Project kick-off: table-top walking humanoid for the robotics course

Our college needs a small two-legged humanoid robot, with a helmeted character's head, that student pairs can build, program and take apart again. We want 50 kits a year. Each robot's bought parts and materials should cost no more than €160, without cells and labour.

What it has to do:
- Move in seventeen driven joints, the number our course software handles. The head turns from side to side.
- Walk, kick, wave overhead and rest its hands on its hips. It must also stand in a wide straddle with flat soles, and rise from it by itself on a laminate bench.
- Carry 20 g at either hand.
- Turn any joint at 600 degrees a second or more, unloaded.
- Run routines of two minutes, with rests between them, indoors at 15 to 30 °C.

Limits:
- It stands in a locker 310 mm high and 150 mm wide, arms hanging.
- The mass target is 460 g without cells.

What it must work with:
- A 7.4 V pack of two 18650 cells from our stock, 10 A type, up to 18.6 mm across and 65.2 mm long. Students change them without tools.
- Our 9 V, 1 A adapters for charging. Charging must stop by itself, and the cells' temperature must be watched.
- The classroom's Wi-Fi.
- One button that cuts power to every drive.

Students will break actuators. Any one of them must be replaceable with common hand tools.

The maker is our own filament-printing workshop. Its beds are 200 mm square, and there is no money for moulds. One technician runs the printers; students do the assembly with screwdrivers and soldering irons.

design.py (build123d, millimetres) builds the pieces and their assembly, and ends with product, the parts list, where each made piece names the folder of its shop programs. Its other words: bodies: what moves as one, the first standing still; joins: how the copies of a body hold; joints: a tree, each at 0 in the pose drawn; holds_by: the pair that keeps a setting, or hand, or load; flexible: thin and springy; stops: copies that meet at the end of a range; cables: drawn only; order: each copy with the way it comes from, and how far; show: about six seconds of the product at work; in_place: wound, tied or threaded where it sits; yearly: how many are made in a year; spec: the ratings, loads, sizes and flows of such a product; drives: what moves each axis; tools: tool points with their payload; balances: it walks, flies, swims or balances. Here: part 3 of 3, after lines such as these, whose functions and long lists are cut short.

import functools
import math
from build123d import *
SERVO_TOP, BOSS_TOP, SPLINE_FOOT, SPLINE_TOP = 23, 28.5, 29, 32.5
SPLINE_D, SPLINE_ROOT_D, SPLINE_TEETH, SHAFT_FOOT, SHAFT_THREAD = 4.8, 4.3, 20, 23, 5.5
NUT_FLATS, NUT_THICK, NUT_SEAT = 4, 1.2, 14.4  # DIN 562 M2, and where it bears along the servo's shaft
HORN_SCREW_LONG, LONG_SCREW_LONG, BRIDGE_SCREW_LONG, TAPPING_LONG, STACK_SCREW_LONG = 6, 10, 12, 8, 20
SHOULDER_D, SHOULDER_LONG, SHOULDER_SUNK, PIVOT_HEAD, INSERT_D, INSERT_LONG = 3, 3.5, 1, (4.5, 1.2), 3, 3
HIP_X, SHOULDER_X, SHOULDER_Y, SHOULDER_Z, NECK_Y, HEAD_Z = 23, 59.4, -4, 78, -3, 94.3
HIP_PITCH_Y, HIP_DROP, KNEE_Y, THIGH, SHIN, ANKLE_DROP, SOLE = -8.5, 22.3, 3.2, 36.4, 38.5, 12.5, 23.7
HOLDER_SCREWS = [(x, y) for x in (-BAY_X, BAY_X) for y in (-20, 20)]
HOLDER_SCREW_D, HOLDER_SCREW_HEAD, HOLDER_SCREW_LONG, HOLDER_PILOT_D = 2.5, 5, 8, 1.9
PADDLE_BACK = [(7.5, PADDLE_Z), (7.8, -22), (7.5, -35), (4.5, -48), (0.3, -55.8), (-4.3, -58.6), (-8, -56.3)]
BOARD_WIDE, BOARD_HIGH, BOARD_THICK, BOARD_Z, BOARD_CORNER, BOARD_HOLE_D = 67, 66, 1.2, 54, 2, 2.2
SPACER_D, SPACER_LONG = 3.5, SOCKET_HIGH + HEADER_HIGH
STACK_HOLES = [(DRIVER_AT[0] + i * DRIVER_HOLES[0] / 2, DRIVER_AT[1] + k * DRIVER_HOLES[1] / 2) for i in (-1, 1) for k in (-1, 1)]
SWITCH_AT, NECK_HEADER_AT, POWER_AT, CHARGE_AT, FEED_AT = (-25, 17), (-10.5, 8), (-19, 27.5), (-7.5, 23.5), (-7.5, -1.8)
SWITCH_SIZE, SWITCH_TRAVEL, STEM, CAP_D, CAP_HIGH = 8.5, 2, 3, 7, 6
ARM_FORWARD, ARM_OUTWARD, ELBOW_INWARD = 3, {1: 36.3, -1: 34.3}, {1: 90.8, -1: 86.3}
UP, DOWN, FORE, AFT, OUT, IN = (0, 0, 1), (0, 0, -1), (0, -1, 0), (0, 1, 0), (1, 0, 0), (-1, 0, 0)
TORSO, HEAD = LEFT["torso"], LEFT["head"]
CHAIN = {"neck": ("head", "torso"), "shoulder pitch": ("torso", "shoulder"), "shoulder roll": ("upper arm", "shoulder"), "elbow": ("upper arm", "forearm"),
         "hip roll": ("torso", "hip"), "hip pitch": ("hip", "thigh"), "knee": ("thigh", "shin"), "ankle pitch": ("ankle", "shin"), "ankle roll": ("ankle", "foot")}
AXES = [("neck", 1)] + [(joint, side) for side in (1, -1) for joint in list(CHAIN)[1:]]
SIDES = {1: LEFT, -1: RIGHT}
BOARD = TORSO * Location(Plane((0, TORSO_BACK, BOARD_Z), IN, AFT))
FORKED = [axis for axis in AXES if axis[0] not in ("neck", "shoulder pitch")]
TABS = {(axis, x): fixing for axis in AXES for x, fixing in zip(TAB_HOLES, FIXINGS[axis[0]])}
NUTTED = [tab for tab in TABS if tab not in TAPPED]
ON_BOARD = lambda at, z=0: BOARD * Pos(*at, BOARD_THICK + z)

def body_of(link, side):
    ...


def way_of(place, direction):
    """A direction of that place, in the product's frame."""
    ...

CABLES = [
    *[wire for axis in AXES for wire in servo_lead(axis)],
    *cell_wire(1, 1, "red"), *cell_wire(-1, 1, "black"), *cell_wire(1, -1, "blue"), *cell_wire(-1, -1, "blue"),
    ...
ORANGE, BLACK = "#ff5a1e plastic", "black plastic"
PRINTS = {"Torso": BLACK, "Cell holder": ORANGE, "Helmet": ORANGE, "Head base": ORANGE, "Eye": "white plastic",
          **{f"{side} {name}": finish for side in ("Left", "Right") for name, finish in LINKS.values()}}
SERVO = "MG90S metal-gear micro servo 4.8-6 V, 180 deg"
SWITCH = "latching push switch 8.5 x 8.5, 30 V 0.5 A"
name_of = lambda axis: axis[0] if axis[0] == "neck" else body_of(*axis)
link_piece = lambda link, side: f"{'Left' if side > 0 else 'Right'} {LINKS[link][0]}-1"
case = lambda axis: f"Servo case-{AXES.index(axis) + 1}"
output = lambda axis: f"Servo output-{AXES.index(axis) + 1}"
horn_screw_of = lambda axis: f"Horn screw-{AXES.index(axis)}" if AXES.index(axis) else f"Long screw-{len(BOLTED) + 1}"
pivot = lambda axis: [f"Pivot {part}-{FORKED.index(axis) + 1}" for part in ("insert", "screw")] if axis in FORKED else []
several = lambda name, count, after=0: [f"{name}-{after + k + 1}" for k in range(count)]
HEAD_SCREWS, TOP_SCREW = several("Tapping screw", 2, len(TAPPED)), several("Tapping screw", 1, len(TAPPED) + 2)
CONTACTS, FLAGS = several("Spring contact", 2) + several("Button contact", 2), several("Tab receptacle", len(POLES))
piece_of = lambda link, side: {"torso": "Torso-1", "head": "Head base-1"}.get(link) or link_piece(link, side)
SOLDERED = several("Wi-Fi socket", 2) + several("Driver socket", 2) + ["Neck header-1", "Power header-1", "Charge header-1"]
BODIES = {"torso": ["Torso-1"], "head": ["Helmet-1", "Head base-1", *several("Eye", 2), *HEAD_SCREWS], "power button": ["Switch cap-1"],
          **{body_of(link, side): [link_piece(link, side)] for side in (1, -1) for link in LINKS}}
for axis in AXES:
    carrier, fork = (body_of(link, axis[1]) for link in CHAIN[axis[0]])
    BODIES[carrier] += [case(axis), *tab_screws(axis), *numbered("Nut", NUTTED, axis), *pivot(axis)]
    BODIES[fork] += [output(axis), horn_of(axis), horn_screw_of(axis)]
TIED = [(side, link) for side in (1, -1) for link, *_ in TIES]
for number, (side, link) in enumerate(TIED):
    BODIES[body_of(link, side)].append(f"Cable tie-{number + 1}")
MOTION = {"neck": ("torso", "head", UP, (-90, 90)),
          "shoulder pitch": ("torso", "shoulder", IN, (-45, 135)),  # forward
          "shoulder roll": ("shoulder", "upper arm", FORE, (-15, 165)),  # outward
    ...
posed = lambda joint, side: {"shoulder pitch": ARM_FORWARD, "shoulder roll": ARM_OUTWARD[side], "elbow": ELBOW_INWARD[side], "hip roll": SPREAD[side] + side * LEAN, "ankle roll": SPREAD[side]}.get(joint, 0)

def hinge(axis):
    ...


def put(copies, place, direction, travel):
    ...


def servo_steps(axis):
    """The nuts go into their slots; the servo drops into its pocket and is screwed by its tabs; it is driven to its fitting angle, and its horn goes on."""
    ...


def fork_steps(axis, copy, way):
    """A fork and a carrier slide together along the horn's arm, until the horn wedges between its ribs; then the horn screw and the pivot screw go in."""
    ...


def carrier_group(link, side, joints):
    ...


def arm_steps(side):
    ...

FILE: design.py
def leg_steps(side):
    at = lambda link: "@" + body_of(link, side)
    leg = carrier_group("hip", side, ["hip pitch"])
    leg["steps"] += [*fork_steps(("hip pitch", side), at("thigh"), OUT), *fork_steps(("knee", side), link_piece("shin", side), OUT),
                     *fork_steps(("ankle pitch", side), at("ankle"), IN), *fork_steps(("ankle roll", side), link_piece("foot", side), OUT)]
    return [carrier_group("thigh", side, ["knee"]), carrier_group("ankle", side, ["ankle roll", "ankle pitch"]), leg, *fork_steps(("hip roll", side), at("hip"), OUT)]


def stance(**angles):
    pairs = {key.replace("_", " "): value if isinstance(value, tuple) else (value, value) for key, value in angles.items()}
    return {name_of(axis): round(pairs[axis[0]][axis[1] < 0] - posed(*axis), 1) for axis in AXES if axis[0] in pairs}


def footing(lean, left, right):
    """Both legs' move, with level soles. The torso leans to its left by lean, and each ankle's roll axis stands (outward, ahead, below) from the torso's origin.
    A leg that can't reach so far stays straight; past the end of the ankle's roll, a foot stands on its inner edge."""
    thigh, set_back, move = math.hypot(THIGH, KNEE_Y), math.atan2(KNEE_Y, THIGH), {}
    for side, (out, ahead, below) in ((1, left), (-1, right)):
        out, ahead, below = out - HIP_X * math.cos(math.radians(lean)), ahead - KNEE_Y, below - side * HIP_X * math.sin(math.radians(lean))
        spread, down = math.degrees(math.atan2(out, below)), math.hypot(out, below) - HIP_DROP - ANKLE_DROP
        span = min(math.hypot(down, ahead), thigh + SHIN)
        bend = math.acos(min(1, (span ** 2 - thigh ** 2 - SHIN ** 2) / (2 * thigh * SHIN)))
        hip, knee = math.degrees(math.atan2(ahead, down) + math.asin(SHIN * math.sin(bend) / span) + set_back), math.degrees(bend + set_back)
        angles = {"hip roll": spread + side * lean, "hip pitch": hip, "knee": knee, "ankle pitch": knee - hip, "ankle roll": min(spread, MOTION["ankle roll"][3][1])}
        move.update({name_of((joint, side)): round(angle - posed(joint, side), 1) for joint, angle in angles.items()})
    return move


# The gait: each ankle's way out from the middle, the pelvis' shift over the standing foot, a stride, and how far the pelvis rides ahead of that foot
TRACK, SWAY, STRIDE, RIDE = 27, 18, 14, 3
# The torso's lean and the pelvis' height over the standing ankle: upright, with the weight shifted, and on one foot
UPRIGHT, SHIFTED, ONE_FOOT = (0, 106), (13, 101), (20, 110)
# The free foot, ahead of the standing one and above it
PASSING, DRAWN_BACK, KICKED = (0, 12), (-12, 24), (45, 26)
# Out of the straddle it rocks to its right, swings over its left leg, and draws in the right foot, which then bears least: lean, both ankles' way out, the pelvis' height, seconds
RISING = [(-11, 114, 103, 57, 0.6), (31, 86, 105, 60, 0.4), (31, 83, 50, 65, 0.4), (14, 54, 91, 81, 1.1), (6, 27, 43, 85, 0.6)]
HANDS_LIFTED, ARMS_WIDE, ARMS_LEFT = {"shoulder_roll": 42, "elbow": 99}, {"shoulder_roll": 60, "elbow": 20}, {"shoulder_roll": (90, 140), "elbow": (0, -60)}
HANDS_CLEAR = {**HANDS_LIFTED, "shoulder_roll": 65}  # the elbows stay bent while the hands pass over the thighs
STANDING = footing(UPRIGHT[0], *[(TRACK, -RIDE, UPRIGHT[1])] * 2)
STRADDLE = {name_of(axis): 0 for axis in AXES if axis[0].split()[0] in ("hip", "knee", "ankle")}


def over(side, posture, free, swing, seconds):
    """The weight is on that side's foot, and the arm on that side reaches out; the arms swing against the free leg."""
    (lean, high), (ahead, lift) = posture, free
    feet = ((TRACK - SWAY, -RIDE, high), (TRACK + SWAY, ahead - RIDE, high - lift))[::side]
    arms = stance(neck=0, shoulder_pitch=(swing, -swing)[::side], shoulder_roll=(70, 25)[::side], elbow=(0, 20)[::side])
    return {"move": {**footing(side * lean, *feet), **arms}, "seconds": seconds}


def step(side, behind):
    """The weight goes over that side's foot before the other lifts, passes and lands a stride ahead."""
    return [over(side, SHIFTED, (-behind, 0), -25, 0.7), over(side, ONE_FOOT, PASSING, 0, 0.35), over(side, SHIFTED, (STRIDE, 0), 25, 0.35)]


def kick(side):
    """Standing on that side's foot, it kicks with the other and sets it down alongside."""
    return [over(side, SHIFTED, (-STRIDE, 0), -25, 0.7), over(side, ONE_FOOT, DRAWN_BACK, -10, 0.4), over(side, ONE_FOOT, KICKED, 30, 0.4), over(side, ONE_FOOT, PASSING, 0, 0.4), over(side, SHIFTED, (0, 0), 0, 0.35)]


NECK = AXES[0]
product = {
    "name": "A printed biped with 17 servos",
    "yearly": 50,
    "pieces": {
        **{name: {"folder": name.lower().replace(" ", "_"), "material": "PLA", "finish": finish} for name, finish in PRINTS.items()},
        "Carrier board": {"folder": "carrier_board", "material": "FR4", "finish": "dark red plastic"},
        "Servo case": {"bought": SERVO, "finish": "#2c2a30 plastic", "material": "ABS", "grams": 12.2},
        "Servo output": {"bought": SERVO, "finish": "brass", "material": "brass C360", "grams": 1.2,
                         "threads": [{"male": False, "d": 2, "pitch": 0.4, "from": [0, 0, SPLINE_TOP], "to": [0, 0, SPLINE_TOP - SHAFT_THREAD]}]},
        "Horn": {"bought": "single-arm servo horn, 20-tooth spline", "finish": BLACK, "material": "PA6", "grams": 0.2},
        "Cross horn": {"bought": "cross servo horn, 20-tooth spline", "finish": BLACK, "material": "PA6", "grams": 0.3},
        # All four M2 screws are bought with a nylon locking patch in the thread, which their names leave out
        "Horn screw": {"bought": f"ISO7045 M2x{HORN_SCREW_LONG}"},
        "Long screw": {"bought": f"ISO7045 M2x{LONG_SCREW_LONG}"},
        "Bridge screw": {"bought": f"ISO7045 M2x{BRIDGE_SCREW_LONG}"},
        "Nut": {"bought": "square nut DIN 562 M2", "finish": "zinc steel", "material": "cold-heading steel C10C", "grams": 0.12,
                "threads": [{"male": False, "d": 2, "pitch": 0.4, "from": [0, 0, 0], "to": [0, 0, NUT_THICK]}]},
        "Tapping screw": {"bought": f"TAPPING 2x{TAPPING_LONG}"},
        "Holder screw": {"bought": f"WOOD {HOLDER_SCREW_D}x{HOLDER_SCREW_LONG}"},
        "Stack screw": {"bought": f"TAPPING 2x{STACK_SCREW_LONG}"},
        "Spacer": {"bought": f"nylon spacer for M2, {SPACER_D} x {BOARD_HOLE_D} x {SPACER_LONG:g}", "finish": "white plastic", "material": "PA6", "grams": 0.07},
        "Pivot screw": {"bought": f"low-head shoulder screw M2, shoulder {SHOULDER_D} x {SHOULDER_LONG}, cross recess", "finish": "stainless steel", "material": "stainless steel 304", "grams": 0.4,
                        "threads": [{"male": True, "d": 2, "pitch": 0.4, "from": [0, 0, 0], "to": [0, 0, -INSERT_LONG]}]},
        "Pivot insert": {"bought": f"INSERT M2x{INSERT_LONG}"},
        "Spring contact": {"bought": "snap-on leaf spring contact clip for 18650 cells, minus, 2.8 tab", "finish": "nickel", "material": "spring steel", "grams": 0.7, "flexible": True},
        "Button contact": {"bought": "snap-on contact clip for 18650 cells, plus, 2.8 tab", "finish": "nickel", "material": "spring steel", "grams": 0.6, "flexible": True},
        "Tab receptacle": {"bought": "insulated flag receptacle for a 2.8 x 0.3 tab, 12 A", "finish": "brass", "material": "brass C260", "grams": 0.3},
        "Protection board": {"bought": "2S lithium protection board 7.4 V 15 A with balancer and thermistor", "finish": "green paint", "material": "FR4", "grams": 3.5},
        "Thermistor": {"bought": "NTC thermistor probe 10 k, insulated", "finish": BLACK, "material": "PBT-GF30", "grams": 0.1},
        "Wi-Fi module": {"bought": "D1 mini ESP8266 Wi-Fi module 5 V", "finish": "#24407a plastic", "material": "FR4", "grams": 5},
        "Servo driver": {"bought": "PCA9685 16-channel PWM servo driver board 6 V, screw terminal 13 A", "finish": "#24407a plastic", "material": "FR4", "grams": 11},
        "Wi-Fi socket": {"bought": "pin socket 1 x 8, 2.54 mm, 3 A", "finish": BLACK, "material": "PBT-GF30", "grams": 0.6},
        "Driver socket": {"bought": "pin socket 1 x 6, 2.54 mm, 3 A", "finish": BLACK, "material": "PBT-GF30", "grams": 0.5},
        "Neck header": {"bought": "pin header 1 x 3, 2.54 mm, 3 A", "finish": BLACK, "material": "PBT-GF30", "grams": 0.2},
        "Power header": {"bought": "XT30 board header XT30UPB-M, 15 A", "finish": "yellow plastic", "material": "PA6", "grams": 0.9},
        "Power plug": {"bought": "XT30 plug XT30U-F, 15 A", "finish": "yellow plastic", "material": "PA6", "grams": 0.9},
        "Charge header": {"bought": "JST XH header B2B-XH-A, 3 A", "finish": "white plastic", "material": "PA6", "grams": 0.2},

        "Charge plug": {"bought": "JST XH plug XHP-2, 3 A", "finish": "white plastic", "material": "PA6", "grams": 0.2},
        "Switch body": {"bought": SWITCH, "finish": "light grey plastic", "material": "PA6", "grams": 0.8},
        "Switch cap": {"bought": SWITCH, "finish": "red plastic", "material": "ABS", "grams": 0.3},
        "Servo plug": {"bought": "JR servo plug, 3 pins, 3 A", "finish": BLACK, "material": "PA6", "grams": 0.3},
        "DC socket": {"bought": "keyed inline DC socket, 2 pins, 9 V 3 A", "finish": BLACK, "material": "PA6", "grams": 0.4},
        "Cable tie": {"bought": "cable tie 2.5 x 100, trimmed", "finish": "white plastic", "material": "PA6", "grams": 0.1},
    },
    "bodies": BODIES,
    "joins": [
        *[[eye_copy, "Helmet-1", "glue"] for eye_copy in several("Eye", 2)],
        *[[clip, "Cell holder-1", "clamp"] for clip in CONTACTS],
        ["Protection board-1", "Torso-1", "glue"],  # by double-sided tape, so that it peels off
        ["Thermistor-1", "Torso-1", "glue"],
        # Inserts go in hot; nuts crush their ribs
        *[[pivot(axis)[0], piece_of(CHAIN[axis[0]][0], axis[1]), "press"] for axis in FORKED],
        *[[f"Nut-{k + 1}", piece_of(CHAIN[axis[0]][0], axis[1]), "press"] for k, (axis, x) in enumerate(NUTTED) if TABS[axis, x] != "bolt"],
        *[[part, "Carrier board-1", "solder"] for part in SOLDERED + ["Switch body-1"]],
        # Modules and plugs hold by their sprung contacts, and pull off by hand
        *[["Wi-Fi module-1", part, "press"] for part in several("Wi-Fi socket", 2)],
        *[["Servo driver-1", part, "press"] for part in several("Driver socket", 2)],
        *[[flag, clip, "press"] for flag, clip in zip(FLAGS, CONTACTS)],
        ["Power plug-1", "Power header-1", "press"], ["Charge plug-1", "Charge header-1", "press"], ["Servo plug-1", "Neck header-1", "press"],
        *[[plug, "Servo driver-1", "press"] for plug in several("Servo plug", len(AXES) - 1, 1)],
    ],
    "joints": [*[hinge(axis) for axis in AXES],
               {"name": "power", "type": "slide", "on": "torso", "moves": "power button", "at": list(ON_BOARD(SWITCH_AT, SWITCH_SIZE).position), "axis": list(way_of(BOARD, DOWN)), "range": [0, SWITCH_TRAVEL], "holds_by": ["Switch cap-1", "Switch body-1"]}],
    "stops": [{"joint": "power", "at": SWITCH_TRAVEL, "between": ["Switch cap-1", "Switch body-1"]}],
    # MG90S at 5.8 V: 0.21 N m at stall, about half of that for any length of time, 60 degrees in 0.085 s
    # Rising out of the straddle takes all that the hip rolls have for about a second, and a smooth table (friction up to 0.6)
    "drives": [{"joint": name_of(axis), "by": [case(axis), output(axis)], "rated": 0.1, "peak": 0.21, "speed": 700} for axis in AXES],
    "tools": [{"on": link_piece("forearm", side), "at": list((SIDES[side]["forearm"] * Pos(side * PADDLE_BACK[-2][0], 0, PADDLE_BACK[-2][1])).position), "payload_kg": 0.02} for side in (1, -1)],
    "balances": True,
    # Rails
    #   Pack, 7.4 V (8.4 V full), 15 A: two 18650 cells of a 10 A type, in series, drop into the bays, which stand empty here. The protection board's four leads (18 AWG: red, black, and
    #     blue for the middle tap) push onto the contacts' tabs; it balances the cells, and its thermistor stands between them. Its red and black leads end in the XT30 plug on J1.
    #   Charge lead, 9 V, 1.5 A fuse: a 9 V 1 A adapter > DC socket > J5 > F2 > the BQ24005 charger U3 > F1 > J1. It charges at 0.8 A up to 8.4 V, stops when the current has
    #     tapered or after 4.5 hours, and blocks the way back, so that the socket is dead. It doesn't feed the robot, and its plug fits no other header.
    #   Switched pack, 7.4 V, 15 A fuse: J1 > F1 > Q1 and Q3, 11.6 A with all servos stalled. The push switch SW1 turns these two, and so is the stop button for all drives; the robot then sags.
    #   Servo rail, 5.8 V, 15 A: step-down converter (three TPS54560B stages of 5 A side by side, U101 to U301, 4.5 to 60 V in, on one control loop) > J6 > two 18 AWG wires > the servo driver's screw terminal; and > the neck header.
    #     Each stage limits its own current and heat. The rail holds down to 6.3 V at the input, and follows the input below that. The driver's sockets carry its logic and no servo supply.
    #   Module, 5 V, 0.3 A: switched pack > D4 > 220 uF > the regulator U2 > Wi-Fi module, apart from the servo rail. D4 also keeps a USB cable from feeding the servos.
    #   Logic, 3.3 V, 0.1 A: the Wi-Fi module's regulator > the PCA9685 and the I2C pull-ups.
    # Motors: each servo holds its own driver and potentiometer, and draws 0.7 A at stall through its brown, red and orange lead; all seventeen, 11.9 A.
    #   The sixteen limb servos plug into the PCA9685 board in the order of CHANNELS; the neck plugs into J2, pulsed by the Wi-Fi module's pin D5.
    # There are no brakes or fans, and no sensor but the thermistor; the module's input A0 reads the pack's voltage, and the robot halts under 6.8 V at rest.
    "cables": CABLES,
    "order": [
        {"put": ["Torso-1"]},
        # The cell contacts are plugged while the torso is still empty; the protection board comes with its leads on
        put(["Cell holder-1"], TORSO, FORE, 10), put(several("Holder screw", len(HOLDER_SCREWS)), TORSO, FORE, 30), put(CONTACTS, TORSO, FORE, 35),
        put(["Protection board-1"], TORSO, AFT, 30), put(["Thermistor-1"], TORSO, AFT, 30), put(FLAGS, TORSO, AFT, 30),
        {"group": "head", "steps": [{"put": ["Head base-1"]}, *servo_steps(NECK), put(["Helmet-1"], HEAD, UP, 35), put(HEAD_SCREWS, HEAD, DOWN, 12), put(several("Eye", 2), HEAD, FORE, 10)]},
        put(["@head"], TORSO, UP, 15), put([horn_screw_of(NECK)], TORSO, DOWN, 105),
        *[step for side in (1, -1) for joint in ("shoulder pitch", "hip roll") for step in servo_steps((joint, side))],
        {"group": "carrier", "steps": [{"put": ["Carrier board-1"]}, put(SOLDERED, BOARD, UP, 10), put(["Switch body-1", "Switch cap-1"], BOARD, UP, 10)]},
        put(["@carrier"], BOARD, UP, 20), put(TOP_SCREW, BOARD, UP, 20), put(several("Spacer", len(STACK_HOLES)), BOARD, UP, 15),
        put(["Wi-Fi module-1", "Servo driver-1"], BOARD, UP, 15), put(several("Stack screw", len(STACK_HOLES)), BOARD, UP, 25),
        *arm_steps(1), *arm_steps(-1), *leg_steps(1), *leg_steps(-1),
        put(["Power plug-1", "Charge plug-1"], BOARD, UP, 15), *[put([plug], BOARD, UP, 15) for plug in several("Servo plug", len(AXES))],
        put(["DC socket-1"], TORSO, AFT, 20), {"put": several("Cable tie", len(TIED)), "in_place": "tied"},
    ],
    "show": [
        {"move": {"power": SWITCH_TRAVEL}, "seconds": 0.1},
        {"light": True, "seconds": 0.1},
        {"move": stance(**HANDS_LIFTED), "seconds": 0.2},
        {"move": stance(**HANDS_CLEAR), "seconds": 0.2},
        *[{"move": {**footing(lean, (left, RIDE, high), (right, RIDE, high)), **stance(shoulder_pitch=0, **ARMS_LEFT)}, "seconds": seconds} for lean, left, right, high, seconds in RISING],
        {"move": {**STANDING, **stance(**ARMS_WIDE)}, "seconds": 0.6},
        *step(-1, 0), *step(1, STRIDE), *kick(-1),
        {"move": {**STANDING, **stance(neck=50, shoulder_pitch=(0, 100), shoulder_roll=(135, 20), elbow=(-45, 20))}, "seconds": 0.7},
        {"move": stance(neck=-50, shoulder_pitch=(100, 0), shoulder_roll=(20, 135), elbow=(20, -45)), "seconds": 0.7},
        {"move": {**STRADDLE, **stance(neck=0, shoulder_pitch=ARM_FORWARD, **HANDS_CLEAR)}, "seconds": 1.2},
        {"move": stance(**HANDS_LIFTED), "seconds": 0.2},
        {"move": stance(shoulder_roll=(ARM_OUTWARD[1], ARM_OUTWARD[-1]), elbow=(ELBOW_INWARD[1], ELBOW_INWARD[-1])), "seconds": 0.2},
    ],
    "spec": {"grams": 460, "volts": 7.4},
}
